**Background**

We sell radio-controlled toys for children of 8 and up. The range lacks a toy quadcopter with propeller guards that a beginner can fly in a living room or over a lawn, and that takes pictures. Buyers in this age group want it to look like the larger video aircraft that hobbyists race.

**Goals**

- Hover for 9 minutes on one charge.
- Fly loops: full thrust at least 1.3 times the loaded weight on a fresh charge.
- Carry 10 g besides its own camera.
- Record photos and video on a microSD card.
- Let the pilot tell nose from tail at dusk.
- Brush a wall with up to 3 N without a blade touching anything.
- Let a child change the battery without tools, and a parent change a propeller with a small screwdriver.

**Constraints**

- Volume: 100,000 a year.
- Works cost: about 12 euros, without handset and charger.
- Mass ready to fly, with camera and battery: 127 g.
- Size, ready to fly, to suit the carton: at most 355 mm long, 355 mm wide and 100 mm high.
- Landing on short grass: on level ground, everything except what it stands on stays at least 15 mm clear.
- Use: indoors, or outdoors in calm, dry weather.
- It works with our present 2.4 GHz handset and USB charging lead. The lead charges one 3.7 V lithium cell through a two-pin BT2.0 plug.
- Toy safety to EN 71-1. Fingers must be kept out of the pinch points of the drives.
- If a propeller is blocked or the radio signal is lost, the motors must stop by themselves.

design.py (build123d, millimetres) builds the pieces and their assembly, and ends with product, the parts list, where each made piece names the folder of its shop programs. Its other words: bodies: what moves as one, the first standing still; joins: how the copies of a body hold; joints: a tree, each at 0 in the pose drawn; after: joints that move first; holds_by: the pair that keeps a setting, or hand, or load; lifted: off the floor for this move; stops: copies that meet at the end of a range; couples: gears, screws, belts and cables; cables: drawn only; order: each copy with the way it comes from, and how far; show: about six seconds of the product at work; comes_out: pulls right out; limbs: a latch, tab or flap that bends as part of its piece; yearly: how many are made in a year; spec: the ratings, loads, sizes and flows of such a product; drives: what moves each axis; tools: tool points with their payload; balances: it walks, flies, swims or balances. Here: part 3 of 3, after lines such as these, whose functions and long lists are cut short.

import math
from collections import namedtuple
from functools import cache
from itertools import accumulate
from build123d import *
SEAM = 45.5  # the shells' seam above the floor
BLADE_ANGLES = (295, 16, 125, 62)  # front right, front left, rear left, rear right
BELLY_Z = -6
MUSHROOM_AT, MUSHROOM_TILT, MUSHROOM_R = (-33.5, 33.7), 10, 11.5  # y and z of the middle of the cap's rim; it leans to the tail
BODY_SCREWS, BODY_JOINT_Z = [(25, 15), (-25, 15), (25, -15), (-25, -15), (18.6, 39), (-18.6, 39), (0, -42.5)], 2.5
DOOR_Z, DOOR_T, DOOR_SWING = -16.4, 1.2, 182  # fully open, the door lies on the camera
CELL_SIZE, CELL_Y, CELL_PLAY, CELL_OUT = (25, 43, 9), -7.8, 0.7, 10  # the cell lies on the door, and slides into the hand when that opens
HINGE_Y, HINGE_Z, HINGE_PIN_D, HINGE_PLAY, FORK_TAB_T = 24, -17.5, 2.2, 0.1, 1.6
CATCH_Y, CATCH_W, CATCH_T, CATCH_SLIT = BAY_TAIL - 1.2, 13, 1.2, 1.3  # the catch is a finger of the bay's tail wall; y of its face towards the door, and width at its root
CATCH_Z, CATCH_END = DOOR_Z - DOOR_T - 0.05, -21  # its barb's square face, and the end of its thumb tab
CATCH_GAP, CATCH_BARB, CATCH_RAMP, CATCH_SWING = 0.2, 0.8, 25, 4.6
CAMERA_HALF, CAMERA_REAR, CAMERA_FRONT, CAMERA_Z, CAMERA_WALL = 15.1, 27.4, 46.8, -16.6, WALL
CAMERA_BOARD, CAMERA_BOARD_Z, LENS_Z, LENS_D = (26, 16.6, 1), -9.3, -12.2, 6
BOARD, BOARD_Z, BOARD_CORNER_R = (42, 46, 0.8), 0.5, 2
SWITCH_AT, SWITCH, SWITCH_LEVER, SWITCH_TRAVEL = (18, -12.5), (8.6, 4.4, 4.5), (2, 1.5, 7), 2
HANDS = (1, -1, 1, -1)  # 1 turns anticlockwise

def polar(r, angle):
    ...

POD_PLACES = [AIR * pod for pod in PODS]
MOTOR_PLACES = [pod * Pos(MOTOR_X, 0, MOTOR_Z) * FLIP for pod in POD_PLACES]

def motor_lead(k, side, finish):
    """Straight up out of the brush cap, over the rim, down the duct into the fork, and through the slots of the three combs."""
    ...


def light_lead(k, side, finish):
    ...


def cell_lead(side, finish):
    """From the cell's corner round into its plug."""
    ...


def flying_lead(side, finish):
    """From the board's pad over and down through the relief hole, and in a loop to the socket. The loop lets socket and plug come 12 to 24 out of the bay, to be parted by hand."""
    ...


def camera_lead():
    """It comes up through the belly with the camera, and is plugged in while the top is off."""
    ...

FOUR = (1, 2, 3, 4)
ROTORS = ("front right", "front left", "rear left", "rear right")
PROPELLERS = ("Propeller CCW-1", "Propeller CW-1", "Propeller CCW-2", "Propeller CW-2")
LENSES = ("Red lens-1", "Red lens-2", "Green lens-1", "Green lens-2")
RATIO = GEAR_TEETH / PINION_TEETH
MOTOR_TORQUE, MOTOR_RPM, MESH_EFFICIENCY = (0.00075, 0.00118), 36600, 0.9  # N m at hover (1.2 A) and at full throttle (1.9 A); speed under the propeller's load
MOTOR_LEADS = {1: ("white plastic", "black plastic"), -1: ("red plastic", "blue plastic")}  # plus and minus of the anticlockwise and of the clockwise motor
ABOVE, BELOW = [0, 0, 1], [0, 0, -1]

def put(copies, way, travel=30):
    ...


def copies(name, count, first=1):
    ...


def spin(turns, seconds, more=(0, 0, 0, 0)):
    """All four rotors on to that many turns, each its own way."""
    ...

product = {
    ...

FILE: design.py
    # A rotor is only ever driven one way, as HANDS gives; its hinge is free both ways
    "joints": [
        *[{"name": f"{name} rotor", "type": "hinge", "on": "frame", "moves": f"{name} rotor", "at": list(pod.position), "axis": ABOVE} for name, pod in zip(ROTORS, POD_PLACES)],
        *[{"name": f"{name} motor", "type": "hinge", "on": "frame", "moves": f"{name} motor", "at": list(place.position), "axis": ABOVE} for name, place in zip(ROTORS, MOTOR_PLACES)],
        {"name": "door", "type": "hinge", "on": "frame", "moves": "door", "at": [0, HINGE_Y, SEAM + HINGE_Z], "axis": [1, 0, 0], "range": [0, DOOR_SWING],
         "after": {"catch": CATCH_SWING}, "holds_by": ["Battery door-1", "Lower shell-1"], "lifted": True},
        {"name": "cell", "type": "slide", "on": "frame", "moves": "cell", "at": [0, CELL_Y, SEAM + DOOR_Z], "axis": BELOW, "range": [0, CELL_OUT],
         "after": {"catch": CATCH_SWING, "door": DOOR_SWING}, "holds_by": ["Cell-1", "Battery door-1"], "comes_out": True, "lifted": True},
        {"name": "switch", "type": "slide", "on": "frame", "moves": "switch", "at": [*SWITCH_AT, SEAM + BOARD_Z - SWITCH[2]], "axis": [0, 1, 0], "range": [0, SWITCH_TRAVEL]},
    ],
    "limbs": [{"name": "catch", "of": "Lower shell-1", "box": [[-CATCH_W / 2 - 0.6, CATCH_Y - 2, CATCH_END - 0.5], [CATCH_W / 2 + 0.6, CATCH_Y + 1.5, BELLY_Z - 0.3]],
               "at": [0, CATCH_Y - CATCH_T / 2, SEAM + BELLY_Z], "axis": [-1, 0, 0], "range": [0, CATCH_SWING]}],
    "stops": [{"joint": "door", "at": DOOR_SWING, "between": ["Battery door-1", "Camera case-1"]}],
    "couples": [{"follows": f"{name} motor", "drive": f"{name} rotor", "ratio": -RATIO, "between": [f"Pinion-{k}", f"Main gear-{k}"]} for k, name in zip(FOUR, ROTORS)],
    "drives": [{"joint": f"{name} rotor", "by": [f"Motor can-{k}", f"Motor shaft-{k}"], "rated": round(MOTOR_TORQUE[0] * RATIO * MESH_EFFICIENCY, 4),
                "peak": round(MOTOR_TORQUE[1] * RATIO * MESH_EFFICIENCY, 4), "speed": round(MOTOR_RPM / RATIO * 6, -2)} for k, name in zip(FOUR, ROTORS)],
    # The payload is what it lifts besides its own camera.
    "tools": [{"on": "Camera case-1", "at": [0, CAMERA_FRONT, SEAM + LENS_Z], "payload_kg": 0.01}],
    "balances": True,
    # Rails: the cell's 3.7 V come by its plug and the flying lead (22 AWG, 9 A) to J1. BAT, behind the main MOSFET Q6, feeds the motors: 4.1 A in hover, 8 A at most.
    # VCC, behind the slide switch SW1, 0.25 A: lights, camera and the regulator U4. +3V0 from U4, 50 mA, for processor U1, gyro and accelerometer U2 and radio U3.
    # Stop: VCC turns Q6 on by Q7, so the switch cuts the motors from the cell without carrying their current. U1 shuts the drivers when the signal is lost.
    # Motors: front right Q1 and J2, front left Q2 and J3, rear left Q3 and J4, rear right Q4 and J5; 1.9 A each from BAT, by their own two leads in the arm.
    # Two motors are of each hand, seen from the shaft's end, and each has the hand of its rotor. White or red goes to pin 1 (BAT), black or blue to pin 2 (the driver's drain).
    # Blocked rotor: between pulses U1 reads each driver's drain through a divider. It stands at the cell's volts less the motor's back EMF: 0.9 V at full speed, 3.7 V when blocked.
    # From this U1 shortens the pulses to hold that motor near 2 A, the rating of its plug; when one has stood still for 0.3 s it stops all four, until the throttle is closed.
    # Lights: Q5 and J6 to J9, 10 mA each from VCC, two leads in the arm. Camera: J10, VCC, ground and trigger, 140 mA, by a three-core lead.
    # Aerial: 31 mm of wire on J11. There are no brakes and no encoders.
    "cables": [
        *[motor_lead(k, side, finish) for k, hand in enumerate(HANDS) for side, finish in zip((-hand, hand), MOTOR_LEADS[hand])],
        *[light_lead(k, side, finish) for k in range(4) for side, finish in ((1, "red pvc"), (-1, "black pvc"))],
        *[run(side, finish) for run in (cell_lead, flying_lead) for side, finish in ((1, "black silicone"), (-1, "red silicone"))],
        camera_lead(),
    ],
    "order": [
        {"put": ["Lower shell-1"]},
        put(copies("Bush", 4), ABOVE, 10),
        put(copies("Bush", 4, 5), BELOW, 10),
        *[step for k in FOUR for step in (
            {"group": f"gear {k}", "steps": [{"put": [f"Main gear-{k}"]}, put([f"Rotor shaft-{k}"], ABOVE, 10)]},
            put([f"@gear {k}"], BELOW),
            {"group": f"motor {k}", "steps": [{"put": [f"Motor can-{k}", f"Motor shaft-{k}"]}, put([f"Pinion-{k}"], BELOW, 10)]},
            put([f"@motor {k}"], ABOVE))],
        put(copies("Propeller adapter", 4), ABOVE, 15),
        put(list(LENSES), ABOVE, 10),
        put(copies("Light board", 4), ABOVE, 10),
        put(copies("Light screw", 4), ABOVE, 10),
        {"group": "board", "steps": [
            {"put": ["Main board-1"]},
            put([*copies("Motor socket", 4), *copies("Light socket", 4), "Camera socket-1", "Aerial-1"], ABOVE, 10),
            put(["Switch body-1", "Switch lever-1"], BELOW, 10)]},
        put(["@board"], ABOVE),
        put(copies("Board screw", 4), ABOVE, 15),
        put([*copies("Motor plug", 4), *copies("Light plug", 4)], ABOVE, 10),
        # Belly up: the door's pins lie in their forks until the camera case shuts them
        put(copies("Cell pad", 2), BELOW, 15),
        put(["Cell-1"], BELOW, 15),
        {"group": "cell plug", "steps": [{"put": ["Cell socket-1"]}, put(["Cell plug-1"], [-1, 0, 0], 10)]},
        put(["@cell plug"], BELOW, 15),
        put(["Battery door-1"], BELOW, 15),
        {"group": "camera", "steps": [{"put": ["Camera case-1"]}, put(["Camera module-1"], ABOVE, 15), put(["Module screw-1"], ABOVE, 10), put(["Camera plug-2"], ABOVE, 10)]},
        put(["@camera"], BELOW, 20),
        put(copies("Camera screw", 2), BELOW),
        # Upright again: the camera is plugged in, and all is tried before the top goes on
        put(["Camera plug-1"], ABOVE, 10),
        {"group": "top", "steps": [{"put": ["Upper shell-1"]}, put(["Antenna stem-1"], ABOVE, 15), put(["Antenna cap-1"], [0, *polar(1, 90 + MUSHROOM_TILT)], 10)]},
        put(["@top"], ABOVE, 40),
        put(copies("Shell screw", len(BODY_SCREWS)), BELOW),
        put(copies("Gear cover", 4), BELOW, 15),
        put(copies("Pod screw", 8), BELOW),
        put(copies("Skid", 2), BELOW, 15),
        put(copies("Skid screw", 2), BELOW),
        put(copies("Guard", 4), ABOVE),
        put(copies("Guard screw", 4), ABOVE),
        put([*copies("End bar", 2), *copies("Side bar", 2)], ABOVE),
        put(copies("Bar screw", 8), ABOVE),
        put(list(PROPELLERS), ABOVE),
        *[put([f"Propeller screw-{k}"], [*polar(1, angle + 90), 0], 10) for k, angle in zip(FOUR, BLADE_ANGLES)],
    ],
    "show": [{"move": {"switch": SWITCH_TRAVEL}, "seconds": 0.4}, {"light": True, "seconds": 0.4}, spin(1, 1), spin(6, 2.2), spin(10, 2, (2, 0, 2, 0))],
    "spec": {"grams": 127, "size": [None, None, 85], "volts": 3.7, "watts": 29, "run_hours": 0.15},
}
